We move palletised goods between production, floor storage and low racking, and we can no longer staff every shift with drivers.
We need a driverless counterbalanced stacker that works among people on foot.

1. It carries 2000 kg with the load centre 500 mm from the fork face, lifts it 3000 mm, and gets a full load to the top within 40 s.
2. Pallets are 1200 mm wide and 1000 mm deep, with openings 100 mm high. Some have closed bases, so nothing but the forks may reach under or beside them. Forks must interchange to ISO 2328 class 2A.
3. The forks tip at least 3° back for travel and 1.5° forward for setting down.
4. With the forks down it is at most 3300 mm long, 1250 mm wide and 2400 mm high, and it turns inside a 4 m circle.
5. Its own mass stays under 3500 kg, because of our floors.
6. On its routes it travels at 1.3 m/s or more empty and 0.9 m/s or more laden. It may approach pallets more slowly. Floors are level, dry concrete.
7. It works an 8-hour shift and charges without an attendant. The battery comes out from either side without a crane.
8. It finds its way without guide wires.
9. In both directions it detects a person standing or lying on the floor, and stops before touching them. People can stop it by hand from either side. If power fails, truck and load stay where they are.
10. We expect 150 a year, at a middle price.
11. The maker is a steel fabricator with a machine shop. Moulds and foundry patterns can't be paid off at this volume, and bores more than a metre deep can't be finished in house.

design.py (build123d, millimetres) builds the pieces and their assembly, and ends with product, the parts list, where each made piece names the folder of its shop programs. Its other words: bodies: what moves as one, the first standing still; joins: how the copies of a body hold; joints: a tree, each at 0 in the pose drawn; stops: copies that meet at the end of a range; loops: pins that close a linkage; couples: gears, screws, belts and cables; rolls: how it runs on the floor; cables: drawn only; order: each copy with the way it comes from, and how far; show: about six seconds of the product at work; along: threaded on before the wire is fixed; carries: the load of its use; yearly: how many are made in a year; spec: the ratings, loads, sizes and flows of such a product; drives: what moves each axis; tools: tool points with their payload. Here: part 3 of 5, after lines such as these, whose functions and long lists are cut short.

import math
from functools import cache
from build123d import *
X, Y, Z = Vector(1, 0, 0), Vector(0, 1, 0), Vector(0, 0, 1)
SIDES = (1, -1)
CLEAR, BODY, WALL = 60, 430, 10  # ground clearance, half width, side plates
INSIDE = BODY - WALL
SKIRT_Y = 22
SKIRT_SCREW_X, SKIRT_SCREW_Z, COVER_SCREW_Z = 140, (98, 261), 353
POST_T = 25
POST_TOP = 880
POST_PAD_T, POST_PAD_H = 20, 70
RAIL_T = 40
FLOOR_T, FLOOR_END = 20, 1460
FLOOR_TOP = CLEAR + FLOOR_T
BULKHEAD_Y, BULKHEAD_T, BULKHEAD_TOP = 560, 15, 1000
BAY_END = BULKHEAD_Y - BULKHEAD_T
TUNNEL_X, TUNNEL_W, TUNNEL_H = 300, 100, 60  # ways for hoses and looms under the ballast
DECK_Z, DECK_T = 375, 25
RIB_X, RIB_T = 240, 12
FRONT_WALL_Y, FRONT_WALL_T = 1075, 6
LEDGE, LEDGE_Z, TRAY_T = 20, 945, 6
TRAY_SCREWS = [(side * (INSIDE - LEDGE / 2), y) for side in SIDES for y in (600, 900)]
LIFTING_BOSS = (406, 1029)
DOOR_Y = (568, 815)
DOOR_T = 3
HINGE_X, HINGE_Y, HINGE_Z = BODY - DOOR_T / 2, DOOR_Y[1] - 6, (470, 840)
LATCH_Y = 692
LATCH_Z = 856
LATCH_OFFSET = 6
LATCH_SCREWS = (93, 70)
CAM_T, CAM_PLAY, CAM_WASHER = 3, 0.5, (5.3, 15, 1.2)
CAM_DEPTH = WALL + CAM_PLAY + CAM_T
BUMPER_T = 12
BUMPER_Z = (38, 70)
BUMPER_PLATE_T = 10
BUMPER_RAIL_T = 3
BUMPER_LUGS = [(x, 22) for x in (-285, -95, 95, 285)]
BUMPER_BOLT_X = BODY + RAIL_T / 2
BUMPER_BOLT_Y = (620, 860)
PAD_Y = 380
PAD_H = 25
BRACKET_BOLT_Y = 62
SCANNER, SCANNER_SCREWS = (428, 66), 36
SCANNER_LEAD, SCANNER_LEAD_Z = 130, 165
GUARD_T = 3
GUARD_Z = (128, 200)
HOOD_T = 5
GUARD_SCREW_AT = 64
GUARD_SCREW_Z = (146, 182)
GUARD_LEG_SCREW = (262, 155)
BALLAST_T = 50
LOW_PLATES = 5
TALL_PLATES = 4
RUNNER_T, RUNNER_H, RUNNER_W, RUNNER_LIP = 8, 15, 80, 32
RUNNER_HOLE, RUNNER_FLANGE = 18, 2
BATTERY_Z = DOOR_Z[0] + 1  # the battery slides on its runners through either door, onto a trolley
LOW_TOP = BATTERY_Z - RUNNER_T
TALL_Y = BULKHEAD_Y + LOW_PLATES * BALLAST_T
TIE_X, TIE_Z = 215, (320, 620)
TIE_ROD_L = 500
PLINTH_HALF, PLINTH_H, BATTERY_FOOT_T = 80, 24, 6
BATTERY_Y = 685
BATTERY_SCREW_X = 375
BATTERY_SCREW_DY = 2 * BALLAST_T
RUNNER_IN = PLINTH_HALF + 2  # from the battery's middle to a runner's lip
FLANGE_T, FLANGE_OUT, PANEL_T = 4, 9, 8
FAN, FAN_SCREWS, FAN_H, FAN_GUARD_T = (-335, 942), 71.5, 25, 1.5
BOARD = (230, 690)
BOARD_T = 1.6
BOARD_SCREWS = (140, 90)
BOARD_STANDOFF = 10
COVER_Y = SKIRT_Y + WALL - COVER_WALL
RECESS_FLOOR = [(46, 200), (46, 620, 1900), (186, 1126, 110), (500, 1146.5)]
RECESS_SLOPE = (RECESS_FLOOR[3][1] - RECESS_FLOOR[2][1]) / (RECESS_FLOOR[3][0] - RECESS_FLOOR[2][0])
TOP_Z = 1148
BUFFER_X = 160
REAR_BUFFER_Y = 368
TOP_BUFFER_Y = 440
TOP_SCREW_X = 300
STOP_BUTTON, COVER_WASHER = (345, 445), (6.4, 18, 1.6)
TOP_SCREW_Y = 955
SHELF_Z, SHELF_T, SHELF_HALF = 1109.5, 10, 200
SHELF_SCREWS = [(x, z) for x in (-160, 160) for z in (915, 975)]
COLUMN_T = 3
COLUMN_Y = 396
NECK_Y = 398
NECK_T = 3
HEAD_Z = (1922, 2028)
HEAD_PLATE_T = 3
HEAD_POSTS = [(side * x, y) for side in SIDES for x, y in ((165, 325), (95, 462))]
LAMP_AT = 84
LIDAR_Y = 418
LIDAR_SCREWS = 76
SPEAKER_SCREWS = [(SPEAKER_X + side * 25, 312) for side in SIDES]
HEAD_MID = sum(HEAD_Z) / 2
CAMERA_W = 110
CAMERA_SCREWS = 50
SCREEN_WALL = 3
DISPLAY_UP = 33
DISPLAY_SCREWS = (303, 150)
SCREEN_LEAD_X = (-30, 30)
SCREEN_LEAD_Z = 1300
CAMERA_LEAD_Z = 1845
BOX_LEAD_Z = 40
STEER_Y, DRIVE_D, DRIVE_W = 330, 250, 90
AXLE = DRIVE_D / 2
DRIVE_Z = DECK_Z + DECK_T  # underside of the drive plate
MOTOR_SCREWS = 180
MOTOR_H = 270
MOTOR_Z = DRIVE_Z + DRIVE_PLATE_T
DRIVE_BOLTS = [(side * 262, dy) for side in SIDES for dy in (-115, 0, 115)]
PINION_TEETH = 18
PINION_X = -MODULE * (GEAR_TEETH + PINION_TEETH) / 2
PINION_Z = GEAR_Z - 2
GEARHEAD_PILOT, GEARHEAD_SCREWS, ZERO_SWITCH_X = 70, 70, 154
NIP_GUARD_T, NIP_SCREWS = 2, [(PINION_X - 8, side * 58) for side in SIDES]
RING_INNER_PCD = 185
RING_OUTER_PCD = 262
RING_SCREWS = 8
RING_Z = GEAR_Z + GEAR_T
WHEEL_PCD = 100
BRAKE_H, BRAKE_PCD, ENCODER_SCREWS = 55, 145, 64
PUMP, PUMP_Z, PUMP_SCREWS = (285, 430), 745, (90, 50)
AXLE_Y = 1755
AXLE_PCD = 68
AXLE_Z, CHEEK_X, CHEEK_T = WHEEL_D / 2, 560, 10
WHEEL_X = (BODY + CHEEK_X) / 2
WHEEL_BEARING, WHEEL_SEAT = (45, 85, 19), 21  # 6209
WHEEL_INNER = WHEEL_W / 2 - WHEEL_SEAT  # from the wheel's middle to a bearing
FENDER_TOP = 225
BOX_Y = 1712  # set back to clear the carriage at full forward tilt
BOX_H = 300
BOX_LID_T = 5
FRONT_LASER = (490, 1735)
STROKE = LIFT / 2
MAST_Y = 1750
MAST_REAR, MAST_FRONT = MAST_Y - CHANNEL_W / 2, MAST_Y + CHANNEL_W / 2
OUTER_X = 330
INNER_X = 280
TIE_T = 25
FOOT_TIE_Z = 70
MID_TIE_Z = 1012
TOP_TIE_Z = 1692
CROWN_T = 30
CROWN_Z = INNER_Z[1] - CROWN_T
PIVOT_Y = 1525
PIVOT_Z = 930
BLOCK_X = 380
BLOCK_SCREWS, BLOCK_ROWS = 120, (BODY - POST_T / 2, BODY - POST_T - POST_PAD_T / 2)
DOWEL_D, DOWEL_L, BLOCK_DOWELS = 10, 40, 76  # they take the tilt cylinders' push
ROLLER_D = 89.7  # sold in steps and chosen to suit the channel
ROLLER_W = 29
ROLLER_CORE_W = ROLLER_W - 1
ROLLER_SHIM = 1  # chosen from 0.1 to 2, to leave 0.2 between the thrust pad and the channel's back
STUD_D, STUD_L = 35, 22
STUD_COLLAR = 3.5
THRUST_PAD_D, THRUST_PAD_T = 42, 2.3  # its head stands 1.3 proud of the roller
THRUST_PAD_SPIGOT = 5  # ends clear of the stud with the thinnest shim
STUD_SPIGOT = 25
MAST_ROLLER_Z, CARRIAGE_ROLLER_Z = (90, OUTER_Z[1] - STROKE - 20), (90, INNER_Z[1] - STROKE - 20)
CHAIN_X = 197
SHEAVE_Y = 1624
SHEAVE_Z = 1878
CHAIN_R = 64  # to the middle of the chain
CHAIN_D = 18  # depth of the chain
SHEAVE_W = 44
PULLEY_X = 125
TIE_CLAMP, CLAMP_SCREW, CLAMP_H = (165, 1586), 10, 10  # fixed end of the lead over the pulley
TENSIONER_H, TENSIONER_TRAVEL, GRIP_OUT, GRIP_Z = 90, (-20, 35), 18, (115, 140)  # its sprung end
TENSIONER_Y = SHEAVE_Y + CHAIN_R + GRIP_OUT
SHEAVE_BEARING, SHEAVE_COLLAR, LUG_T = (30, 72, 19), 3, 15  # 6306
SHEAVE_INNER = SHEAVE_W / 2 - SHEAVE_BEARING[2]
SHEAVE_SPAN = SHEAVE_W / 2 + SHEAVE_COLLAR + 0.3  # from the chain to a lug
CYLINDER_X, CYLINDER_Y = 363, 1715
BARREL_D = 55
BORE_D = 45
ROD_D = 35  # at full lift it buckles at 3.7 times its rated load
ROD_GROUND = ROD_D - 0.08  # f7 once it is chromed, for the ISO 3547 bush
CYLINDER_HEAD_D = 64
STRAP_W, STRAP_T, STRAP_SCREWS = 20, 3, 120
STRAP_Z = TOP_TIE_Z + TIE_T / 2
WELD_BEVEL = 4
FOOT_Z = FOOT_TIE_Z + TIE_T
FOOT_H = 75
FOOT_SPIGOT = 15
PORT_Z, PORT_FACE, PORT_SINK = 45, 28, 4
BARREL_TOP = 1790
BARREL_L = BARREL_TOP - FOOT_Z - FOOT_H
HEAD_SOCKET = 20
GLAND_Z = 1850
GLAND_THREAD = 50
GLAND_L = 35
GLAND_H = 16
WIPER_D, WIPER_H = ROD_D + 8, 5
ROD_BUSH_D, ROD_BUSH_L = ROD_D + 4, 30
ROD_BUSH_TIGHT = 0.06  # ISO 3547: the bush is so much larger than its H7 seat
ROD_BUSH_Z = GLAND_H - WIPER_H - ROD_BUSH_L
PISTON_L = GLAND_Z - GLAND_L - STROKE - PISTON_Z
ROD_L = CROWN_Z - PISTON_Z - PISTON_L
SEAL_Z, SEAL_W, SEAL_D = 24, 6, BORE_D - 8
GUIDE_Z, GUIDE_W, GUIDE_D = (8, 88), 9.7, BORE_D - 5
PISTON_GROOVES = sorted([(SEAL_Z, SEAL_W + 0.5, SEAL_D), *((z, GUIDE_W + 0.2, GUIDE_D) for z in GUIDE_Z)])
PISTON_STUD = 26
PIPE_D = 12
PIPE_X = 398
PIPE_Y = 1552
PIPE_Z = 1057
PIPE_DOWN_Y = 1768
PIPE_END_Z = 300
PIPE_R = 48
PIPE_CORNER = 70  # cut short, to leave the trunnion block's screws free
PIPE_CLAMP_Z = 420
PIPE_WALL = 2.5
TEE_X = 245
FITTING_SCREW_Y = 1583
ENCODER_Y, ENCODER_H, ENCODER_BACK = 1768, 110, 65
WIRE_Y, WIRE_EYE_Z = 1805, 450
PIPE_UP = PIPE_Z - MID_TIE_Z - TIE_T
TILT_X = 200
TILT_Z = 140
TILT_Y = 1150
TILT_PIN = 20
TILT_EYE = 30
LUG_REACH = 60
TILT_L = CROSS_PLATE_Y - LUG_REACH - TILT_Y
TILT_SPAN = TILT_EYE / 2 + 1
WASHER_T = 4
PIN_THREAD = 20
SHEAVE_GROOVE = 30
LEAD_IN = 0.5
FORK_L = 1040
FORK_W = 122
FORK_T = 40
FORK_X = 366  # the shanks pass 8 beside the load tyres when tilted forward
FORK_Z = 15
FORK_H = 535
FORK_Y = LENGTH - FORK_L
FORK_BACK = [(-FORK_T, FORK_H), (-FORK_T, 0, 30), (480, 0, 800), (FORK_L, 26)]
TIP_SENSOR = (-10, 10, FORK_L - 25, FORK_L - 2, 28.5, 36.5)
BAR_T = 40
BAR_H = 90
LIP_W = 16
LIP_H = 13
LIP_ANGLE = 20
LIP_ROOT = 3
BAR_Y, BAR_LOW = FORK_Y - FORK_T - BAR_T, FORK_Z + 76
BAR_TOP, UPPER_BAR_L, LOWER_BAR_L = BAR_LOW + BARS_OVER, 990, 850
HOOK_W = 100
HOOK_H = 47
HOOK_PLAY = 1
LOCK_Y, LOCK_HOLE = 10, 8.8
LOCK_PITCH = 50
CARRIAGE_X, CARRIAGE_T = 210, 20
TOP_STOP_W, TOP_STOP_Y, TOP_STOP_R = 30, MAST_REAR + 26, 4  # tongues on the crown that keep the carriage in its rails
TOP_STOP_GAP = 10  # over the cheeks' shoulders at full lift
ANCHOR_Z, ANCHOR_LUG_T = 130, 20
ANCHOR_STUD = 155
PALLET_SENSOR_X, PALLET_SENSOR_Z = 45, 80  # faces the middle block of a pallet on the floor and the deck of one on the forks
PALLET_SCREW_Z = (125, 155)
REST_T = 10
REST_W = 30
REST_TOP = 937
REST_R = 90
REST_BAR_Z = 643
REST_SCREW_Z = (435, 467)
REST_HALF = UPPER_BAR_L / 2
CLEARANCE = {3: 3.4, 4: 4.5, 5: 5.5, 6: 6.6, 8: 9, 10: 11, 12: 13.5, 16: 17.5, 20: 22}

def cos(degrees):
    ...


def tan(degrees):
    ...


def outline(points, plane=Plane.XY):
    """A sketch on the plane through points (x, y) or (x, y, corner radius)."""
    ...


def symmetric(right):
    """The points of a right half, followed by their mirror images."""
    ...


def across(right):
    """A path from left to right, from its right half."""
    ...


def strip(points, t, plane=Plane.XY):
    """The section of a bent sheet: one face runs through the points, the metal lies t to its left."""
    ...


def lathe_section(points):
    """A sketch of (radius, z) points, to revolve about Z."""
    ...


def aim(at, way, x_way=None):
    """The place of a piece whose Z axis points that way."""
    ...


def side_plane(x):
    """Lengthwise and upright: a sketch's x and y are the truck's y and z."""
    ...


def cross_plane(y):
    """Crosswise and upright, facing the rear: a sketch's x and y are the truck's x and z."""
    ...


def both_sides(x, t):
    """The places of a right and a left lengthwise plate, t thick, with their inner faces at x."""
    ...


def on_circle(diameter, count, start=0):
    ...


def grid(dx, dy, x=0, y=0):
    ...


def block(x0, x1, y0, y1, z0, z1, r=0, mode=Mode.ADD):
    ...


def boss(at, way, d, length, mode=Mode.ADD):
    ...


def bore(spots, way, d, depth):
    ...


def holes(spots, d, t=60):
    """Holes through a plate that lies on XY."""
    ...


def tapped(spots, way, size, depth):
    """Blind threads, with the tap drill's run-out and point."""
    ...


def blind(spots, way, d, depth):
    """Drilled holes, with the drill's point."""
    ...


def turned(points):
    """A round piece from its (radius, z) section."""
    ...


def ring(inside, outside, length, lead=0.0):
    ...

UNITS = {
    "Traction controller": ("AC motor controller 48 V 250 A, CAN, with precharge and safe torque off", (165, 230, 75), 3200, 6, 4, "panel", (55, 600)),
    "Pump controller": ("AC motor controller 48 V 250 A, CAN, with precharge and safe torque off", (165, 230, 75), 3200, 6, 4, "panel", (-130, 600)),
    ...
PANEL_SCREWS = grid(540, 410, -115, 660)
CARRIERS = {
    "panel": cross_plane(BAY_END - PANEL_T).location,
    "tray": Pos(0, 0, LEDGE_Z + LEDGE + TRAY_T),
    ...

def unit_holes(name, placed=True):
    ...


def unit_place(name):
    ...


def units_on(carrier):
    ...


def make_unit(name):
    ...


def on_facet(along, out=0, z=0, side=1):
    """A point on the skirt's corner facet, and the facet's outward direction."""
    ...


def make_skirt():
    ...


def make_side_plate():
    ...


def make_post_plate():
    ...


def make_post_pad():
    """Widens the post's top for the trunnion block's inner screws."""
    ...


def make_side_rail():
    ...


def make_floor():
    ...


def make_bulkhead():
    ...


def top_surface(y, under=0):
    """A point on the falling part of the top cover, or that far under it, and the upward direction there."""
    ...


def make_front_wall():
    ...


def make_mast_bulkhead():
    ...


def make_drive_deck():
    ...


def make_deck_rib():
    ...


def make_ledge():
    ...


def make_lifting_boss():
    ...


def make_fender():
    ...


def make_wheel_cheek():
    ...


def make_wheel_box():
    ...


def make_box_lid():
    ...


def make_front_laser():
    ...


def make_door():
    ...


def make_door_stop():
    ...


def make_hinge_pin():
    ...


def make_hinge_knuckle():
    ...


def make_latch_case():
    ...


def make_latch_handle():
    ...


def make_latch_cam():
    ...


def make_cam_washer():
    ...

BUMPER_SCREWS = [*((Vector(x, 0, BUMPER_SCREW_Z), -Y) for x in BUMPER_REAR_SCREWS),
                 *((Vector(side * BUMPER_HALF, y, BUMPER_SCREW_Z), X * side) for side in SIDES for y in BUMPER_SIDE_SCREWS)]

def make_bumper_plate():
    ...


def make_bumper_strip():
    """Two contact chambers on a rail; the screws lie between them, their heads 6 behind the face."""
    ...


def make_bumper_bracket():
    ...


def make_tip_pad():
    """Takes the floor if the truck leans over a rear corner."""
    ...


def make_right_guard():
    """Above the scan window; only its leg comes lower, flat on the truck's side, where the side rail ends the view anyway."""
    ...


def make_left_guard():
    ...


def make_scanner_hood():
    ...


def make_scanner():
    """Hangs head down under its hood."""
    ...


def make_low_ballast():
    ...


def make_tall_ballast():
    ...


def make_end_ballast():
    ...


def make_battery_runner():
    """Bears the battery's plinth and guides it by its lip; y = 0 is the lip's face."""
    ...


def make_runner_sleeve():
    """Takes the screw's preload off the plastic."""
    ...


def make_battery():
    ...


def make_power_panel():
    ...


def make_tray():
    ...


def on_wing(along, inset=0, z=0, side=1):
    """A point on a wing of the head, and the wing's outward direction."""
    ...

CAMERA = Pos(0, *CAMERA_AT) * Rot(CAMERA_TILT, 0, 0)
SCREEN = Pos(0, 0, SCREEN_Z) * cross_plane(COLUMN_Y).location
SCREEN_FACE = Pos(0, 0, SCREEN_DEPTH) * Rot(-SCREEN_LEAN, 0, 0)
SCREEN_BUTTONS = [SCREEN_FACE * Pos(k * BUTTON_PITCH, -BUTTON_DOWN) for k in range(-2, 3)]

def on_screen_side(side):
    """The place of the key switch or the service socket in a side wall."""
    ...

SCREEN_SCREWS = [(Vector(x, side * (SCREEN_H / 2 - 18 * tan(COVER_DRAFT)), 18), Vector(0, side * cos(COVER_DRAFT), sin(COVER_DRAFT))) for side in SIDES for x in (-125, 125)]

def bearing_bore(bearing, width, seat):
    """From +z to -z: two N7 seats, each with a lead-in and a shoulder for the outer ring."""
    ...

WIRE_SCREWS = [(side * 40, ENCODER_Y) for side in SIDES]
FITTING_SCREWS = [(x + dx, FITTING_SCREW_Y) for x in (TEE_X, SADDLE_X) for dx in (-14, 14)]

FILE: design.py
def make_sheave():
    tread, half = CHAIN_R - CHAIN_D / 2, SHEAVE_W / 2
    rim = [(tread + 10, half), (tread + 11, half - 1), (tread + 11, SHEAVE_GROOVE / 2), (tread, SHEAVE_GROOVE / 2)]
    return turned([*[(r, -z) for r, z in rim], *rim[::-1], *bearing_bore(SHEAVE_BEARING, SHEAVE_W, SHEAVE_BEARING[2])])


def make_sheave_spacer():
    return ring(SHEAVE_BEARING[0] + 0.2, 40, 2 * SHEAVE_INNER, 0.3)


def make_sheave_collar():
    return ring(SHEAVE_BEARING[0] + 0.3, 40, SHEAVE_COLLAR)


def headed_pin(d, length):
    r = d / 2 - 0.01
    with BuildPart() as pin:
        revolve(lathe_section([(0, -length), (r - 1, -length), (r, 1 - length), (r, 0), (r + 4, 0), (r + 4, 5), (r + 3, 6), (0, 6)]), Axis.Z)
        tapped([(0, 0, -length)], Z, 8, PIN_THREAD)
    return pin.part


def make_sheave_pin():
    return headed_pin(SHEAVE_BEARING[0], 2 * (SHEAVE_SPAN + LUG_T))


def make_tilt_pin():
    return headed_pin(TILT_PIN, 2 * (TILT_SPAN + LUG_T))


def make_pulley_hub():
    with BuildPart() as hub:
        revolve(lathe_section([(0, -20), (15, -20), (15, -13), (22, -13), (22, -6), (26, 0), (22, 6), (22, 12), (0, 12)]), Axis.Z)
        block(-10, 10, 0, 77, -13, -11.5)  # keeper, over the top of the wheel
        block(-10, 10, 74, 77, -13, 11)
        bore([(0, 0, -20)], Z, 8, 22)
    return hub.part


def make_pulley_wheel():
    rim = [(22.05, 6), (22.05, 11), (72, 11), (72, 8), (CHAIN_R - 4, 3)]
    return turned([(26.05, 0), *rim, *[(r, -z) for r, z in rim[::-1]]])


def make_roller_stud():
    r, end = STUD_D / 2 + 0.01, STUD_COLLAR + ROLLER_SHIM + STUD_L
    spigot = STUD_SPIGOT / 2 - 0.05
    return turned([(0, -14), (spigot - 1, -14), (spigot, -13), (spigot, 0), (24, 0), (24, STUD_COLLAR), (r, STUD_COLLAR), (r, end - 1), (r - 1, end), (0, end)])


def make_roller_shim():
    return ring(STUD_D + 0.2, 45, ROLLER_SHIM)


def make_roller_core():
    return turned([(STUD_D / 2, 0), (25, 0), (25, 7), (30, 12), (25, 17), (25, ROLLER_CORE_W), (STUD_D / 2, ROLLER_CORE_W)])


def make_roller():
    return turned([(25.05, 0.5), (ROLLER_D / 2, 0.5, 1), (ROLLER_D / 2, ROLLER_W, 1), (25.05, ROLLER_W), (25.05, 17), (30.05, 12), (25.05, 7)])


def make_thrust_pad():
    """Takes side loads on the channel's greased back. Its head bears on the roller's core, so the shim behind the roller sets the side play."""
    r, head, end = STUD_D / 2 + 0.015, THRUST_PAD_D / 2, -THRUST_PAD_SPIGOT
    return turned([(0, end), (r - 0.5, end), (r, end + 0.5), (r, 0), (head, 0), (head, THRUST_PAD_T - 1), (head - 1, THRUST_PAD_T), (0, THRUST_PAD_T)])


def make_tensioner_case():
    with BuildPart() as case:
        revolve(lathe_section([(0, -12), (3, -12), (3, 0), (10, 0), (10, TENSIONER_H), (4.05, TENSIONER_H), (4.05, 65), (8, 65), (8, 4), (0, 4)]), Axis.Z)
    return case.part


def make_tensioner_rod():
    """Its spring draws it into the case; the lead is clamped in the grip."""
    with BuildPart() as rod:
        revolve(lathe_section([(0, 24), (7.95, 24), (7.95, 30), (4, 30), (4, GRIP_Z[0]), (0, GRIP_Z[0])]), Axis.Z)
        block(-7, 7, -GRIP_OUT - 7, 7, *GRIP_Z, 3)
        bore([(0, -GRIP_OUT, GRIP_Z[0])], Z, 6, GRIP_Z[1] - GRIP_Z[0])
    return rod.part


def make_chain_anchor():
    """Its stud ends at z = 0, the chain is pinned to the comb above."""
    with BuildPart() as anchor:
        boss((0, 0, 0), Z, 16, ANCHOR_STUD)
        block(-14, 14, -9, 9, ANCHOR_STUD, ANCHOR_STUD + 35, 2)
        bore([(-14, 0, ANCHOR_STUD + 26)], X, 6, 28)
    return anchor.part


# ---------------------------------------------------------------- cylinders and pipes
def make_barrel():
    """Too long to hone in the shop; it comes honed and cut to length."""
    return ring(BORE_D, BARREL_D, BARREL_L)


def make_cylinder_foot():
    """Bevelled for a full butt weld, which the spigot backs."""
    r, spigot, top = BARREL_D / 2, BORE_D / 2 - 0.1, FOOT_H + FOOT_SPIGOT
    with BuildPart() as foot:
        revolve(lathe_section([(0, 0), (r - 1, 0), (r, 1), (r, FOOT_H - WELD_BEVEL), (r - WELD_BEVEL, FOOT_H), (spigot, FOOT_H), (spigot, top - 1), (spigot - 1, top),
                               (0, top)]), Axis.Z)
        tapped([(0, 0, 0)], Z, 10, 20)
        bore([(0, r, PORT_Z)], -Y, PORT_FACE, PORT_SINK)  # ISO 9974 port, M14 x 1.5, with its sealing face
        tapped([(0, r - PORT_SINK, PORT_Z)], -Y, 14, 15)
        add(Pos(0, 0, top) * turned([(0, 0), (6.5, 0), (6.5, PORT_Z - top - 3), (0, PORT_Z - top - 6.9)]), mode=Mode.SUBTRACT)
    return foot.part


def make_cylinder_head():
    top, socket, outside, core = GLAND_Z - BARREL_TOP, BARREL_D / 2 + 0.1, CYLINDER_HEAD_D / 2, GLAND_THREAD / 2 - 0.8
    with BuildPart() as head:
        revolve(lathe_section([(socket, -HEAD_SOCKET), (outside, -HEAD_SOCKET), (outside, top), (GLAND_THREAD / 2, top), (GLAND_THREAD / 2, top - GLAND_L - 5),
                               (core, top - GLAND_L - 5), (core, 8), (BORE_D / 2 + 0.1, 2), (BORE_D / 2 + 0.1, 0), (socket, 0)]), Axis.Z)  # the cone leads the seal in
        bore([(0, outside + 2, 13)], -Y, 3, 12)  # breather
    return head.part


def make_gland():
    r, outside, lip, seat = GLAND_THREAD / 2, CYLINDER_HEAD_D / 2, ROD_D / 2 + 0.5, ROD_BUSH_D / 2
    with BuildPart() as gland:
        revolve(lathe_section([(lip + 0.5, -GLAND_L), (r - 1.5, -GLAND_L), (r, 1.5 - GLAND_L), (r, -4), (r - 1.3, -4), (r - 1.3, 0), (outside, 0), (outside, GLAND_H - 1),
                               (outside - 1, GLAND_H), (WIPER_D / 2, GLAND_H), (WIPER_D / 2, GLAND_H - WIPER_H), (seat + LEAD_IN, GLAND_H - WIPER_H),
                               (seat, GLAND_H - WIPER_H - LEAD_IN), (seat, ROD_BUSH_Z), (lip, ROD_BUSH_Z), (lip, 0.5 - GLAND_L)]), Axis.Z)
        for side in SIDES:  # for a hook spanner
            add(aim((side * outside, 0, 6), -X * side) * turned([(0, 0), (2.5, 0), (2.5, 5), (0, 6.5)]), mode=Mode.SUBTRACT)
    return gland.part


def make_rod_bush():
    return ring(ROD_D, ROD_BUSH_D + ROD_BUSH_TIGHT, ROD_BUSH_L, 0.3)


def make_wiper():
    r = ROD_D / 2
    return turned([(r + 0.3, 0), (WIPER_D / 2, 0), (WIPER_D / 2, WIPER_H), (r - 0.5, WIPER_H), (r + 0.3, WIPER_H / 2)])


def make_piston():
    """Rides on its two guide rings, 0.2 off the bore all round."""
    r, top = BORE_D / 2 - 0.2, PISTON_L + PISTON_STUD
    grooves = [point for z, width, d in PISTON_GROOVES for point in ((r, z), (d / 2, z), (d / 2, z + width), (r, z + width))]
    return turned([(0, 0), (r - 1, 0), (r, 1), *grooves, (r, PISTON_L - 1), (r - 1, PISTON_L), (6.5, PISTON_L), (6.5, PISTON_L + 5), (8, PISTON_L + 5), (8, top - 1.5),
                   (6.5, top), (0, top)])


def make_guide_ring():
    return ring(GUIDE_D, BORE_D - 0.2, GUIDE_W)


def make_piston_seal():
    r = SEAL_D / 2
    return turned([(r, 0), (r + 1.5, 0), (r + 2, 2), (r + 2.5, 0), (BORE_D / 2 + 0.6, 0), (BORE_D / 2 - 0.2, SEAL_W), (r, SEAL_W)])


def make_lift_rod():
    with BuildPart() as rod:
        boss((0, 0, 0), Z, ROD_GROUND, ROD_L)
        tapped([(0, 0, 0)], Z, 16, 31)
        tapped([(0, 0, ROD_L)], -Z, 12, 25)
    return rod.part


def make_burst_valve():
    with BuildPart() as valve:
        boss((0, 0, 0), -Z, 14, 12)
        extrude(outline(on_circle(22 / cos(30), 6)), 22)
        boss((0, 0, 22), Z, 16, 10)
        bore([(0, 0, -12)], Z, 7, 44)
    return valve.part


def pipe_path(side):
    return [Vector(TEE_X + side * 12, PIPE_Y, PIPE_Z), Vector(side * (PIPE_X - PIPE_CORNER), PIPE_Y, PIPE_Z), Vector(side * PIPE_X, PIPE_Y + PIPE_CORNER, PIPE_Z),
            Vector(side * PIPE_X, PIPE_DOWN_Y, PIPE_Z), Vector(side * PIPE_X, PIPE_DOWN_Y, PIPE_END_Z)]


def lift_pipe(side):
    with BuildPart() as pipe:
        with BuildLine():
            FilletPolyline(*pipe_path(side), radius=PIPE_R)
        with BuildSketch(Plane(origin=pipe_path(side)[0], z_dir=X)):
            Circle(PIPE_D / 2)
            Circle(PIPE_D / 2 - PIPE_WALL, mode=Mode.SUBTRACT)
        sweep()
    return pipe.part


def make_right_pipe():
    return lift_pipe(1)


def make_left_pipe():
    return lift_pipe(-1)


def pipe_block(half, height):
    """On the middle tie; its origin lies under the pipe."""
    with BuildPart() as fitting:
        block(-half, half, -15, 15, 0, height, 2)
        block(-22, 22, 0, FITTING_SCREW_Y - PIPE_Y + 10, 0, 6, 2)
        holes([(dx, FITTING_SCREW_Y - PIPE_Y) for dx in (-14, 14)], CLEARANCE[6])
    return fitting.part


def make_tee():
    with BuildPart() as tee:
        add(pipe_block(26, 34))
        boss((0, -15, PIPE_UP), -Y, 16, 14)
        for side in SIDES:
            bore([(side * 12, 0, PIPE_UP)], X * side, PIPE_D, 20)
        bore([(-12, 0, PIPE_UP)], X, 8, 24)
        bore([(0, 0, PIPE_UP)], -Y, 7, 30)
    return tee.part


def make_pipe_saddle():
    with BuildPart() as saddle:
        add(pipe_block(15, 36))
        bore([(-15, 0, PIPE_UP)], X, PIPE_D, 30)
    return saddle.part


def make_pipe_clip():
    """z points out from the rail, x toward the forks."""
    out, ahead = PIPE_X - OUTER_X, PIPE_DOWN_Y - MAST_Y
    with BuildPart() as clip:
        block(-7, ahead + 10, -12, 12, 0, 10)
        block(ahead - 9, ahead + 10, -12, 12, 10, out + 4)
        bore([(ahead, -12, out)], Y, PIPE_D, 24)
        holes([(0, 0)], CLEARANCE[6], 10)
    return clip.part


def make_wire_encoder():
    ahead = WIRE_Y - ENCODER_Y
    with BuildPart() as encoder:
        block(-50, 50, -25, 25, 0, FLANGE_T, 4)
        block(-30, 30, -ENCODER_BACK, ahead + 5, FLANGE_T, ENCODER_H, 4)
        boss((0, ahead, ENCODER_H), Z, 8, 12)
        holes([(x, 0) for x, _ in WIRE_SCREWS], CLEARANCE[6])
    return encoder.part


def make_wire_eye():
    reach = BAR_Y - WIRE_Y
    with BuildPart() as eye:
        boss((0, 0, 0), Z, 5, 10)
        boss((0, 0, 0), -Z, 10, reach + 5)
        bore([(-5, 0, -reach)], X, 4, 10)
    return eye.part


def make_tilt_lug():
    with BuildPart() as lug:
        extrude(outline(symmetric([(40, -LUG_REACH), (22, 25, 21)])), LUG_T)
        holes([(0, 0)], TILT_PIN + 0.3)
    return lug.part


def cylinder_eye(z, toward):
    boss((-TILT_EYE / 2, 0, z), X, 44, TILT_EYE)
    block(-TILT_EYE / 2, TILT_EYE / 2, -16, 16, min(z, z + toward), max(z, z + toward))
    bore([(-TILT_EYE / 2, 0, z)], X, TILT_PIN + 0.05, TILT_EYE)


def make_tilt_barrel():
    with BuildPart() as barrel:
        revolve(lathe_section([(0, 42), (35, 42), (35, 235), (15.05, 235), (15.05, 176), (27.5, 176), (27.5, 60), (0, 60)]), Axis.Z)
        cylinder_eye(0, 43)
        for z in (70, 170):
            boss((0, -30, z), -Y, 20, 18)
    return barrel.part


def make_tilt_rod():
    with BuildPart() as rod:
        revolve(lathe_section([(0, 88), (27.45, 88), (27.45, 120), (15, 120), (15, TILT_L - 30), (0, TILT_L - 30)]), Axis.Z)
        cylinder_eye(TILT_L, -36)
    return rod.part

# ---------------------------------------------------------------- carriage and forks
def make_carriage_cheek():
    """The shoulder behind its upper roller meets the crown's tongue before the roller leaves the rail."""
    low, high = CARRIAGE_ROLLER_Z[0] - 35, CARRIAGE_ROLLER_Z[1] + 40
    rear, neck, shoulder = MAST_REAR + 12, TOP_STOP_Y + TOP_STOP_R, CROWN_Z - STROKE - TOP_STOP_GAP
    with BuildPart() as cheek:
        extrude(outline([(rear, low, 20), (BAR_Y - 20, low), (BAR_Y, BAR_LOW + LIP_H), (BAR_Y, BAR_TOP - LIP_H), (BAR_Y - 30, high, 20), (neck, high, 20),
                         (neck, shoulder, TOP_STOP_R), (rear, shoulder)]), CARRIAGE_T)
        holes([(MAST_Y, z) for z in CARRIAGE_ROLLER_Z], STUD_SPIGOT + 0.2)
    return cheek.part


def make_anchor_lug():
    with BuildPart() as lug:
        y = SHEAVE_Y + CHAIN_R
        extrude(outline([(CHAIN_X - 25, y - 25, 12), (CARRIAGE_X + 12, y - 25, 12), (CARRIAGE_X + 12, MAST_REAR + 12), (CARRIAGE_X, MAST_REAR + 12), (CARRIAGE_X, 1800),
                         (PULLEY_X - 16, TENSIONER_Y + 15, 10), (PULLEY_X - 16, TENSIONER_Y - 15, 10)]), ANCHOR_LUG_T)
        holes([(CHAIN_X, y)], CLEARANCE[16])
        holes([(PULLEY_X, TENSIONER_Y)], 6)
    return lug.part


LIP_FOOT = BAR_T - LIP_W - LIP_H * tan(LIP_ANGLE)


def carriage_bar(length):
    """y runs from the bar's back to its face; the lip's edge lies at z = 0."""
    section = [(0, -BAR_H), (BAR_T, -BAR_H), (BAR_T, 0), (BAR_T - LIP_W, 0), (LIP_FOOT, -LIP_H, LIP_ROOT), (0, -LIP_H)]
    return extrude(outline(section, side_plane(-length / 2)), length)


LOCK_HOLES = [side * (FORK_X - k * LOCK_PITCH) for side in SIDES for k in range(5)]


def make_upper_bar():
    with BuildPart() as bar:
        carriage_bar(UPPER_BAR_L)
        blind([(x, LOCK_Y, -LIP_H) for x in LOCK_HOLES], -Z, LOCK_HOLE, 12)
        for side in SIDES:
            tapped([(side * UPPER_BAR_L / 2, BAR_T / 2, z - BAR_TOP) for z in REST_SCREW_Z], -X * side, 12, 25)
        tapped([(0, 0, WIRE_EYE_Z - BAR_TOP)], Y, 5, 12)
    return bar.part


def make_lower_bar():
    with BuildPart() as bar:
        carriage_bar(LOWER_BAR_L)
        tapped([(-y, BAR_T / 2, -BAR_H) for name in units_on("bar") for _, y in unit_holes(name)], Z, 5, 12)
        tapped([(side * PALLET_SENSOR_X, 0, BAR_LOW - z) for side in SIDES for z in PALLET_SCREW_Z], Y, 5, 12)
    return bar.part


def make_pallet_sensor():
    """Hangs from the lower bar's back and looks ahead under its lip; z = 0 is the beam."""
    with BuildPart() as sensor:
        block(-11, 11, -FLANGE_T, 0, -14, PALLET_SCREW_Z[1] - PALLET_SENSOR_Z + 10)
        block(-11, 11, 0, BAR_T - 4, -14, 9)
        bore([(0, BAR_T - 4, 0)], -Y, 12, 1)
        bore([(0, 0, z - PALLET_SENSOR_Z) for z in PALLET_SCREW_Z], -Y, CLEARANCE[5], FLANGE_T)
    return sensor.part


HOOK_SECTION = [(0, 2 - LIP_H), (LIP_FOOT + 2 * tan(LIP_ANGLE) - 0.3, 2 - LIP_H), (BAR_T - LIP_W - 0.3, 0, 1), (BAR_T, 0), (BAR_T, HOOK_H - LIP_H), (0, HOOK_H - LIP_H)]
LOCK_SEAT = (0, BAR_Y + LOCK_Y - FORK_Y, BAR_TOP + HOOK_H - LIP_H - FORK_Z)


def make_fork():
    """Upset at the heel; the tip sensor's lead runs in a bore through blade and shank"""
    half = FORK_W / 2
    with BuildPart() as fork:
        extrude(outline([*FORK_BACK, (FORK_L, FORK_T, 6), (0, FORK_T, 20), (0, FORK_H, 12)], side_plane(-half)), FORK_W)
        extrude(outline(symmetric([(half + 1, -50), (half + 1, FORK_L - 110, 200), (half - 14, FORK_L, 35)])), FORK_H, mode=Mode.INTERSECT)
        block(*TIP_SENSOR[:3], FORK_L, *TIP_SENSOR[4:], mode=Mode.SUBTRACT)
        for lip, up in ((BAR_TOP, 1), (BAR_LOW - HOOK_PLAY, -1)):
            extrude(outline([(y + BAR_Y - FORK_Y, lip - FORK_Z + up * z, *r) for y, z, *r in HOOK_SECTION], side_plane(-HOOK_W / 2)), HOOK_W)
        bore([LOCK_SEAT], -Z, 12, HOOK_H)
    return fork.part


def make_tip_sensor():
    with BuildPart() as sensor:
        block(*TIP_SENSOR)
    return sensor.part


def make_lock_pin():
    """Index plunger; z = 0 is the top of the hook."""
    return turned([(0, -HOOK_H - 9), (4, -HOOK_H - 9), (4, -25), (6, -25), (6, 0), (9, 0), (9, 6), (4, 6), (4, 10), (9, 14), (9, 24), (0, 24)])


def make_backrest_frame():
    with BuildPart() as frame:
        extrude(strip(across([(REST_HALF + REST_T, REST_TOP, REST_R), (REST_HALF + REST_T, BAR_TOP - BAR_H)])[::-1], REST_T), REST_W / 2, both=True)
        bore([(-REST_HALF - REST_T, z, 0) for z in REST_SCREW_Z], X, CLEARANCE[12], 2 * (REST_HALF + REST_T))
    return frame.part


def flat_bar(length):
    with BuildPart() as bar:
        block(-REST_T / 2, REST_T / 2, -REST_W / 2, REST_W / 2, 0, length)
    return bar.part


def make_backrest_bar():
    return flat_bar(2 * REST_HALF)


def make_backrest_slat():
    return flat_bar(REST_TOP - REST_T - REST_BAR_Z - REST_T)


# ---------------------------------------------------------------- standard parts
def make_screw(name):
    standard, size = name.split()
    d, length = (int(v) for v in size[1:].split("x"))
    shank = [(0, -length), (d / 2 - 0.4, -length), (d / 2, 0.4 - length), (d / 2, 0)]
    key = {3: 2.5, 4: 3, 5: 4, 6: 5, 8: 6, 10: 8, 12: 10}.get(d)
    with BuildPart() as screw:
        if standard == "ISO4017":
            flats, high = {10: (16, 6.4), 12: (18, 7.5), 16: (24, 10), 20: (30, 12.5)}[d]
            revolve(lathe_section([*shank, (0, 0)]), Axis.Z)
            extrude(outline(on_circle(flats / cos(30), 6)), high)
        elif standard == "ISO4762":
            r = {3: 5.5, 4: 7, 5: 8.5, 6: 10, 8: 13, 10: 16, 12: 18}[d] / 2
            revolve(lathe_section([*shank, (r, 0), (r, 0.9 * d), (0.9 * r, d), (0, d)]), Axis.Z)
            extrude(outline(on_circle(key / cos(30), 6), Plane.XY.offset(0.45 * d)), d, mode=Mode.SUBTRACT)
        else:
            r, high = {3: 5.7, 4: 7.6, 5: 9.5, 6: 10.5, 8: 14}[d] / 2, 0.55 * d
            revolve(lathe_section([*shank, (r, 0), (r, 0.15 * high), (0.85 * r, 0.55 * high), (0.5 * r, high), (0, high)]), Axis.Z)
            extrude(outline(on_circle({3: 2, 4: 2.5, 5: 3, 6: 4, 8: 5}[d] / cos(30), 6), Plane.XY.offset(0.4 * high)), d, mode=Mode.SUBTRACT)
    return screw.part


NUT_H = {5: 4.7, 16: 14.8, 20: 18}


def make_nut(d):
    with BuildPart() as nut:
        extrude(outline(on_circle(math.ceil(1.5 * d) / cos(30), 6)), NUT_H[d])
        holes([(0, 0)], d)
    return nut.part


def make_tie_nut():
    with BuildPart() as nut:
        add(make_nut(20))
        add(Pos(0, 0, NUT_H[20]) * turned([(10, 0), (14.1, 0), (14.1, 3), (12, 6), (10, 6)]))  # nylon insert
    return nut.part


def make_tie_rod():
    return turned([(0, 0), (10, 0), (10, -TIE_ROD_L), (0, -TIE_ROD_L)])


# ---------------------------------------------------------------- places
def outward(x, y, z):
    """A right and a left place, with Z pointing out of the truck's side and Y up."""
    return [aim((side * x, y, z), X * side, Y * side) for side in SIDES]


def pair(x, y, z):
    return [Pos(side * x, y, z) for side in SIDES]


def shifted(places, *lifts):
    return [place * Pos(0, 0, z) for place in places for z in lifts]


def spread(places, spots, z=0):
    return [place * Pos(x, y, z) for place in places for x, y in spots]


def flipped(places):
    return [place * Rot(180, 0, 0) for place in places]


def copies(piece, places):
    return [place * piece for place in places]


STEER = Pos(0, STEER_Y)
MOTOR = STEER * Pos(0, 0, MOTOR_Z)
BRAKE = MOTOR * Pos(0, 0, MOTOR_H)
PINION = STEER * Pos(PINION_X, 0, PINION_Z) * Rot(0, 0, 180 / PINION_TEETH)
DRIVE_WHEEL = aim((0, STEER_Y, AXLE), X, Y)
LOAD_WHEELS = outward(WHEEL_X, AXLE_Y, AXLE_Z)
WHEEL_BEARINGS = shifted(LOAD_WHEELS, WHEEL_INNER, -WHEEL_INNER - WHEEL_BEARING[2])
SHEAVES = outward(CHAIN_X, SHEAVE_Y, SHEAVE_Z)
SHEAVE_BEARINGS = shifted(SHEAVES, SHEAVE_INNER, -SHEAVE_INNER - SHEAVE_BEARING[2])
PULLEY = aim((PULLEY_X, SHEAVE_Y, SHEAVE_Z), X, Y)
STUDS = [place for x, levels in ((INNER_X, MAST_ROLLER_Z), (CARRIAGE_X + CARRIAGE_T, CARRIAGE_ROLLER_Z)) for z in levels for place in outward(x, MAST_Y, z)]
CYLINDERS = pair(CYLINDER_X, CYLINDER_Y, 0)
TILT_CYLINDERS = [aim((side * TILT_X, TILT_Y, TILT_Z), Y, X) for side in SIDES]
TILT_EYES = [*outward(TILT_X, TILT_Y, TILT_Z), *outward(TILT_X, TILT_Y + TILT_L, TILT_Z)]
TILT_LUG_X = [side * TILT_X + dx for side in SIDES for dx in (TILT_SPAN, -TILT_SPAN - LUG_T)]
SHEAVE_LUG_X = [*(side * CHAIN_X + dx for side in SIDES for dx in (SHEAVE_SPAN, -SHEAVE_SPAN - LUG_T)), PULLEY_X - 13 - LUG_T]
END_WASHERS = flipped([*shifted(SHEAVES, -SHEAVE_SPAN - LUG_T), *shifted([PULLEY], -13 - LUG_T), *shifted(TILT_EYES, -TILT_SPAN - LUG_T), PINION])
ANCHORS = [*pair(CHAIN_X, SHEAVE_Y - CHAIN_R, TOP_TIE_Z - 87), *pair(CHAIN_X, SHEAVE_Y + CHAIN_R, ANCHOR_Z - 60)]
ANCHOR_NUTS = [*shifted(ANCHORS[:2], 87 + TIE_T, 87 - NUT_H[16], 87 - 2 * NUT_H[16]), *shifted(ANCHORS[2:], 60 + ANCHOR_LUG_T, 60 - NUT_H[16], 60 - 2 * NUT_H[16])]
TRUNNION_BLOCKS = outward(BLOCK_X, PIVOT_Y, PIVOT_Z)
PIPE_CLIPS = [aim((side * OUTER_X, MAST_Y, PIPE_CLAMP_Z), X * side, Y) for side in SIDES]
HINGES = [Pos(side * HINGE_X, HINGE_Y, z) * Rot(0, 180 * k, 0) for side in SIDES for k, z in enumerate(HINGE_Z)]
LATCHES = outward(BODY, LATCH_Y, LATCH_Z)
LATCH_SPINDLES = spread(LATCHES, [(0, LATCH_OFFSET)])
TIP_PADS = flipped(pair(BUMPER_BOLT_X, PAD_Y, CLEAR - BUMPER_PLATE_T))
FRONT_LASERS = pair(*FRONT_LASER, FENDER_TOP + BOX_H + BOX_LID_T)
LAMPS = [aim(*on_wing(LAMP_AT, 0, HEAD_MID, side)) for side in SIDES]
STOP_BUTTONS = pair(*STOP_BUTTON, TOP_Z)
CONSOLE = [SCREEN * place for place in (*SCREEN_BUTTONS, on_screen_side(1), on_screen_side(-1))]
DISPLAY = SCREEN * SCREEN_FACE * Pos(0, DISPLAY_UP)
FAN_PLACE = cross_plane(BAY_END).location * Pos(*FAN)
BOARD_PLACE = CARRIERS["tray"] * Pos(*BOARD, BOARD_STANDOFF)
TIE_RODS = [aim((side * TIE_X, BAY_END - 30, TIE_Z[0]), -Y) for side in SIDES]
ORIGIN = [Pos()]
DOWELS = spread(pair(BODY - POST_T / 2, PIVOT_Y, POST_TOP - DOWEL_L / 2), [(0, side * BLOCK_DOWELS / 2) for side in SIDES])
HOUSING_NUTS = [SCREEN * aim(at - out * (SCREEN_WALL + 0.1 + NECK_T), -out) for at, out in SCREEN_SCREWS]
LEAD_CLAMP = Pos(*TIE_CLAMP, TOP_TIE_Z + TIE_T) * Rot(0, 0, 180)
TENSIONER = Pos(PULLEY_X, TENSIONER_Y, ANCHOR_Z + ANCHOR_LUG_T)
STRAPS = outward(OUTER_X, CYLINDER_Y, STRAP_Z)
RUNNERS = [Pos(0, BATTERY_Y, LOW_TOP) * Rot(0, 0, turn) * Pos(0, -RUNNER_IN) for turn in (0, 180)]
RUNNER_SLEEVES = spread(ORIGIN, grid(2 * BATTERY_SCREW_X, 2 * BATTERY_SCREW_DY, 0, BATTERY_Y), LOW_TOP)
PALLET_SENSORS = pair(PALLET_SENSOR_X, BAR_Y, PALLET_SENSOR_Z)
FORKS = pair(FORK_X, FORK_Y, FORK_Z)
SKIRT_GROMMETS = [aim(*on_facet(SCANNER_LEAD, -WALL, SCANNER_LEAD_Z, side)) for side in SIDES]
CABLE_ENTRIES = [cross_plane(FRONT_WALL_Y).location * Pos(side * TUNNEL_X, FLOOR_TOP) for side in SIDES]
COVER_WASHERS = [*(aim((side * SKIRT_SCREW_X, COVER_Y, COVER_SCREW_Z), -Y) for side in SIDES),
                 *pair(BUFFER_X, TOP_BUFFER_Y, TOP_Z), *(Pos(side * TOP_SCREW_X, 0) * aim(*top_surface(TOP_SCREW_Y)) for side in SIDES)]
SEALING_WASHERS = pair(BUFFER_X, REAR_BUFFER_Y, RECESS_FLOOR[2][1] + (REAR_BUFFER_Y + COVER_WASHER[1] / 2 - RECESS_FLOOR[2][0]) * RECESS_SLOPE)
TOWER_GROMMETS = [*(aim((x, COLUMN_Y + COLUMN_T, SCREEN_LEAD_Z), -Y) for x in SCREEN_LEAD_X), aim((0, NECK_Y + NECK_T, CAMERA_LEAD_Z), -Y)]
BOX_GROMMETS = outward(BODY, BOX_Y, FENDER_TOP + BOX_LEAD_Z)


def unit_screws(size, *carriers):
    return [place for carrier in carriers for name in units_on(carrier) if UNITS[name][3] == size for place in spread([CARRIERS[carrier]], unit_holes(name), FLANGE_T)]


# name: (standard, places)
SCREWS = {
    "Ballast bolt": ("ISO4017 M20x180", [aim((side * TIE_X, TALL_Y, TIE_Z[1]), -Y) for side in SIDES]),
    "Battery screw": ("ISO4762 M12x35", spread(ORIGIN, grid(2 * BATTERY_SCREW_X, BATTERY_SCREW_DY, 0, BATTERY_Y), BATTERY_Z + BATTERY_FOOT_T)),
    "Runner screw": ("ISO4762 M12x35", shifted(RUNNER_SLEEVES, RUNNER_H + RUNNER_FLANGE)),
    "Skirt screw": ("ISO7380 M8x20", [aim((side * SKIRT_SCREW_X, SKIRT_Y, z), -Y) for z in SKIRT_SCREW_Z for side in SIDES]),
    "Bumper bolt": ("ISO4762 M8x25", flipped([place for y in BUMPER_BOLT_Y for place in pair(BUMPER_BOLT_X, y, CLEAR - BUMPER_PLATE_T)])),
    "Bracket bolt": ("ISO4762 M8x20", flipped(pair(SKIRT_SCREW_X, BRACKET_BOLT_Y, CLEAR - BUMPER_PLATE_T))),
    "Pad bolt": ("ISO4762 M8x40", shifted(TIP_PADS, PAD_H - 10)),
    "Bumper screw": ("ISO7380 M5x12", [aim(at - out * (BUMPER_T - BUMPER_RAIL_T), out) for at, out in BUMPER_SCREWS]),
    "Lug screw": ("ISO4762 M5x20", flipped(spread(ORIGIN, BUMPER_LUGS, BUMPER_Z[0]))),
    "Guard screw": ("ISO7380 M8x12", [*(aim(*on_facet(GUARD_SCREW_AT, GUARD_T, z, side)) for side in SIDES for z in GUARD_SCREW_Z), *outward(BODY + GUARD_T, *GUARD_LEG_SCREW)]),
    "Scanner screw": ("ISO7380 M5x12", spread(pair(*SCANNER, GUARD_Z[1] + HOOD_T), grid(SCANNER_SCREWS, SCANNER_SCREWS))),
    "Laser screw": ("ISO7380 M5x10", spread(FRONT_LASERS, [(0, 38), (0, -38)], FLANGE_T)),
    "Latch screw": ("ISO7380 M4x8", flipped(spread(LATCHES, grid(*LATCH_SCREWS), -DOOR_T))),
    "Cam screw": ("ISO7380 M5x8", flipped(shifted(LATCH_SPINDLES, -CAM_DEPTH - CAM_WASHER[2]))),
    "Axle screw": ("ISO7380 M6x12", spread(outward(CHEEK_X + CHEEK_T, AXLE_Y, AXLE_Z), on_circle(AXLE_PCD, 4, 45), 5)),
    "Panel screw": ("ISO4762 M8x20", spread([CARRIERS["panel"]], PANEL_SCREWS)),
    "Controller screw": ("ISO4762 M6x10", unit_screws(6, "panel")),
    "Tray screw": ("ISO4762 M6x20", spread([CARRIERS["tray"]], TRAY_SCREWS)),
    "Module screw": ("ISO4762 M5x10", unit_screws(5, "tray")),
    "Reader screw": ("ISO4762 M5x12", unit_screws(5, "floor")),
    "Contact screw": ("ISO4762 M6x16", unit_screws(6, "underfloor")),
    "Sensor screw": ("ISO4762 M5x12", [*unit_screws(5, "bar"), *(aim((side * PALLET_SENSOR_X, BAR_Y - FLANGE_T, z), -Y) for side in SIDES for z in PALLET_SCREW_Z)]),
    "Inclinometer screw": ("ISO4762 M6x16", unit_screws(6, "tie")),
    "Strap screw": ("ISO4762 M6x12", spread(STRAPS, [(side * STRAP_SCREWS / 2, 0) for side in SIDES], STRAP_T)),
    "Board screw": ("ISO4762 M3x8", spread([BOARD_PLACE], grid(*BOARD_SCREWS), BOARD_T)),
    "Fan screw": ("ISO4762 M4x35", spread([FAN_PLACE], grid(FAN_SCREWS, FAN_SCREWS), FAN_H + FAN_GUARD_T)),
    "Outlet screw": ("ISO7380 M4x6", flipped(spread([FAN_PLACE], grid(FAN_SCREWS, FAN_SCREWS), -BULKHEAD_T - FAN_GUARD_T))),
    "Pump screw": ("ISO4017 M10x35", [aim((x, BULKHEAD_Y, z), Y) for x, z in grid(*PUMP_SCREWS, PUMP[0], PUMP_Z)]),
    "Drive bolt": ("ISO4017 M16x50", spread([MOTOR], DRIVE_BOLTS)),
    "Outer ring screw": ("ISO4762 M10x50", spread([MOTOR], on_circle(RING_OUTER_PCD, RING_SCREWS, 22.5))),
    "Inner ring screw": ("ISO4762 M10x70", spread([STEER], on_circle(RING_INNER_PCD, RING_SCREWS, 22.5), RING_Z + 26)),
    "Motor screw": ("ISO4762 M10x35", spread([MOTOR], grid(MOTOR_SCREWS, MOTOR_SCREWS), 15)),
    "Gearhead screw": ("ISO4762 M6x25", spread([MOTOR], grid(GEARHEAD_SCREWS, GEARHEAD_SCREWS, PINION_X), 12)),
    "Zero screw": ("ISO4762 M5x10", [STEER * Pos(ZERO_SWITCH_X, 0, RING_Z)]),
    "Nip screw": ("ISO4762 M6x12", flipped(spread([STEER], NIP_SCREWS, DRIVE_Z - NIP_GUARD_T))),
    "Clamp screw": ("ISO4762 M6x20", spread([LEAD_CLAMP], [(0, CLAMP_SCREW)], CLAMP_H)),
    "Post screw": ("ISO7380 M5x12", flipped(spread(ORIGIN, HEAD_POSTS, HEAD_Z[0]))),
    "Brake screw": ("ISO4762 M6x65", spread([BRAKE], on_circle(BRAKE_PCD, 3), BRAKE_H)),
    "Encoder screw": ("ISO4762 M4x12", spread([BRAKE], on_circle(ENCODER_SCREWS, 2), BRAKE_H + FLANGE_T)),
    "Wheel screw": ("ISO4762 M12x25", flipped(spread([DRIVE_WHEEL], on_circle(WHEEL_PCD, 5), -2))),
    "End screw": ("ISO4762 M8x20", shifted(END_WASHERS, WASHER_T)),
    "Block screw": ("ISO4762 M12x120", [place for x in BLOCK_ROWS for place in spread(ORIGIN, grid(2 * x, BLOCK_SCREWS, 0, PIVOT_Y), 2 * PIVOT_Z - POST_TOP)]),
    "Foot screw": ("ISO4762 M10x40", flipped(shifted(CYLINDERS, FOOT_TIE_Z))),
    "Rod bolt": ("ISO4017 M12x50", shifted(CYLINDERS, CROWN_Z + CROWN_T)),
    "Fitting screw": ("ISO4762 M6x20", spread(ORIGIN, FITTING_SCREWS, MID_TIE_Z + TIE_T + 6)),
    "Clip screw": ("ISO4762 M6x20", shifted(PIPE_CLIPS, 10)),
    "Wire screw": ("ISO4762 M6x16", spread(ORIGIN, WIRE_SCREWS, FOOT_Z + FLANGE_T)),
    "Backrest bolt": ("ISO4017 M12x30", [place for z in REST_SCREW_Z for place in outward(REST_HALF + REST_T, BAR_Y + BAR_T / 2, z)]),
    "Shelf bolt": ("ISO4017 M12x25", [aim((x, BAY_END - SHELF_T, z), -Y) for x, z in SHELF_SCREWS]),
    "Lid screw": ("ISO7380 M5x12", spread(ORIGIN, HEAD_POSTS, HEAD_Z[1])),
    "Lidar screw": ("ISO7380 M5x12", flipped(spread(ORIGIN, grid(LIDAR_SCREWS, LIDAR_SCREWS, 0, LIDAR_Y), HEAD_Z[1] - HEAD_PLATE_T))),
    "Speaker screw": ("ISO7380 M4x12", flipped(spread(ORIGIN, SPEAKER_SCREWS, HEAD_Z[0]))),
    "Camera screw": ("ISO7380 M5x12", [CAMERA * aim((side * (CAMERA_W / 2 + NECK_T), 0, k * CAMERA_SCREWS / 2), X * side) for side in SIDES for k in SIDES]),
    "Display screw": ("ISO7380 M3x6", flipped(spread([DISPLAY], grid(*DISPLAY_SCREWS), -SCREEN_WALL))),
    "Housing screw": ("ISO7380 M5x12", [SCREEN * aim(*screw) for screw in SCREEN_SCREWS]),
    "Rear cover screw": ("ISO7380 M6x12", shifted([*COVER_WASHERS[:2], *SEALING_WASHERS], COVER_WASHER[2])),
    "Top cover screw": ("ISO7380 M6x12", shifted(COVER_WASHERS[2:], COVER_WASHER[2])),
}


def screws(name):
    return copies(make_screw(SCREWS[name][0]), SCREWS[name][1])


def unit(name):
    return unit_place(name) * make_unit(name)


if __name__ == "__main__":
    assembly = Compound(children=[
        Pos(0, 0, CLEAR) * make_floor(),  # Floor plate-1
        Pos() * make_skirt(),  # Skirt-1
        *copies(make_side_plate(), both_sides(INSIDE, WALL)),  # Side plate
        *copies(make_post_plate(), both_sides(BODY - POST_T, POST_T)),  # Post plate
        *copies(make_post_pad(), both_sides(BODY - POST_T - POST_PAD_T, POST_PAD_T)),  # Post pad
        *copies(make_side_rail(), both_sides(BODY, RAIL_T)),  # Side rail
        cross_plane(BULKHEAD_Y).location * make_bulkhead(),  # Bulkhead-1
        Pos() * make_front_wall(),  # Front wall-1
        cross_plane(FLOOR_END).location * make_mast_bulkhead(),  # Mast bulkhead-1
        Pos(0, 0, DECK_Z) * make_drive_deck(),  # Drive deck-1
        *copies(make_deck_rib(), both_sides(RIB_X, RIB_T)),  # Deck rib
        *copies(make_ledge(), pair(INSIDE - LEDGE / 2, 750, LEDGE_Z)),  # Ledge
        *copies(make_lifting_boss(), outward(BODY, *LIFTING_BOSS)),  # Lifting boss
        *copies(make_fender(), both_sides(BODY, CHEEK_X - BODY)),  # Fender
        *copies(make_wheel_cheek(), both_sides(CHEEK_X, CHEEK_T)),  # Wheel cheek
        *copies(make_wheel_box(), [Pos(side * WHEEL_X, BOX_Y, FENDER_TOP) * Rot(0, 0, 90 - 90 * side) for side in SIDES]),  # Wheel box
        *copies(make_box_lid(), [Pos(side * WHEEL_X, BOX_Y, FENDER_TOP + BOX_H + BOX_LID_T * (side < 0)) * Rot(0, 90 - 90 * side, 0) for side in SIDES]),  # Box lid
        *copies(make_front_laser(), FRONT_LASERS),  # Front laser
        *copies(make_tilt_lug(), [side_plane(x).location * Pos(TILT_Y + k * TILT_L, TILT_Z) * Rot(0, 0, 90 * k) for k in (0, 1) for x in TILT_LUG_X]),  # Tilt lug
        *copies(make_door(), both_sides(BODY - DOOR_T, DOOR_T)),  # Door
        *copies(make_door_stop(), pair(BODY - DOOR_T - 5, DOOR_Y[0], 760)),  # Door stop
        *copies(make_hinge_pin(), HINGES),  # Hinge pin
        *copies(make_hinge_knuckle(), HINGES),  # Hinge knuckle
        *copies(make_latch_case(), LATCHES),  # Latch case
        *copies(make_latch_handle(), LATCH_SPINDLES),  # Latch handle
        *copies(make_latch_cam(), shifted(LATCH_SPINDLES, -CAM_DEPTH)),  # Latch cam
        *copies(make_cam_washer(), shifted(LATCH_SPINDLES, -CAM_DEPTH - CAM_WASHER[2])),  # Cam washer
        Pos(0, 0, CLEAR - BUMPER_PLATE_T) * make_bumper_plate(),  # Bumper plate-1
        Pos() * make_bumper_strip(),  # Bumper strip-1
        *copies(make_bumper_bracket(), pair(SKIRT_SCREW_X, SKIRT_Y + WALL, CLEAR)),  # Bumper bracket
        *copies(make_tip_pad(), TIP_PADS),  # Tip pad
        Pos() * make_right_guard(),  # Right scanner guard-1
        Pos() * make_left_guard(),  # Left scanner guard-1
        *copies(make_scanner_hood(), [Pos(0, 0, GUARD_Z[1]), Pos(0, 0, GUARD_Z[1] + HOOD_T) * Rot(0, 180, 0)]),  # Scanner hood
        *copies(make_scanner(), pair(*SCANNER, GUARD_Z[1])),  # Corner scanner
        *copies(make_low_ballast(), [cross_plane(BULKHEAD_Y + (k + 1) * BALLAST_T).location for k in range(LOW_PLATES)]),  # Low counterweight
        *copies(make_tall_ballast(), [cross_plane(TALL_Y + k * BALLAST_T).location for k in range(1, TALL_PLATES)]),  # Tall counterweight
        cross_plane(TALL_Y + TALL_PLATES * BALLAST_T).location * make_end_ballast(),  # End counterweight-1
        *copies(make_tie_rod(), TIE_RODS),  # Tie rod
        *copies(make_tie_nut(), shifted(TIE_RODS, -30)),  # Tie nut
        *copies(make_battery_runner(), RUNNERS),  # Battery runner
        *copies(make_runner_sleeve(), RUNNER_SLEEVES),  # Runner sleeve
        Pos(0, BATTERY_Y, BATTERY_Z) * make_battery(),  # Battery-1
        cross_plane(BAY_END).location * make_power_panel(),  # Power panel-1
        Pos(0, 0, LEDGE_Z + LEDGE) * make_tray(),  # Tray-1
        unit("Traction controller"),  # Traction controller-1
        unit("Pump controller"),  # Pump controller-1
        unit("Steering drive"),  # Steering drive-1
        unit("Main contactor"),  # Main contactor-1
        unit("Second contactor"),  # Second contactor-1
        unit("Key relay"),  # Key relay-1
        unit("Main fuse"),  # Main fuse-1
        unit("Navigation computer"),  # Navigation computer-1
        unit("Safety controller"),  # Safety controller-1
        unit("Converter"),  # Converter-1
        unit("Network switch"),  # Network switch-1
        unit("Radio"),  # Radio-1
        unit("Code reader"),  # Code reader-1
        unit("Charging contacts"),  # Charging contacts-1
        unit("Pallet camera"),  # Pallet camera-1
        unit("Carriage junction"),  # Carriage junction-1
        unit("Tilt sensor"),  # Tilt sensor-1
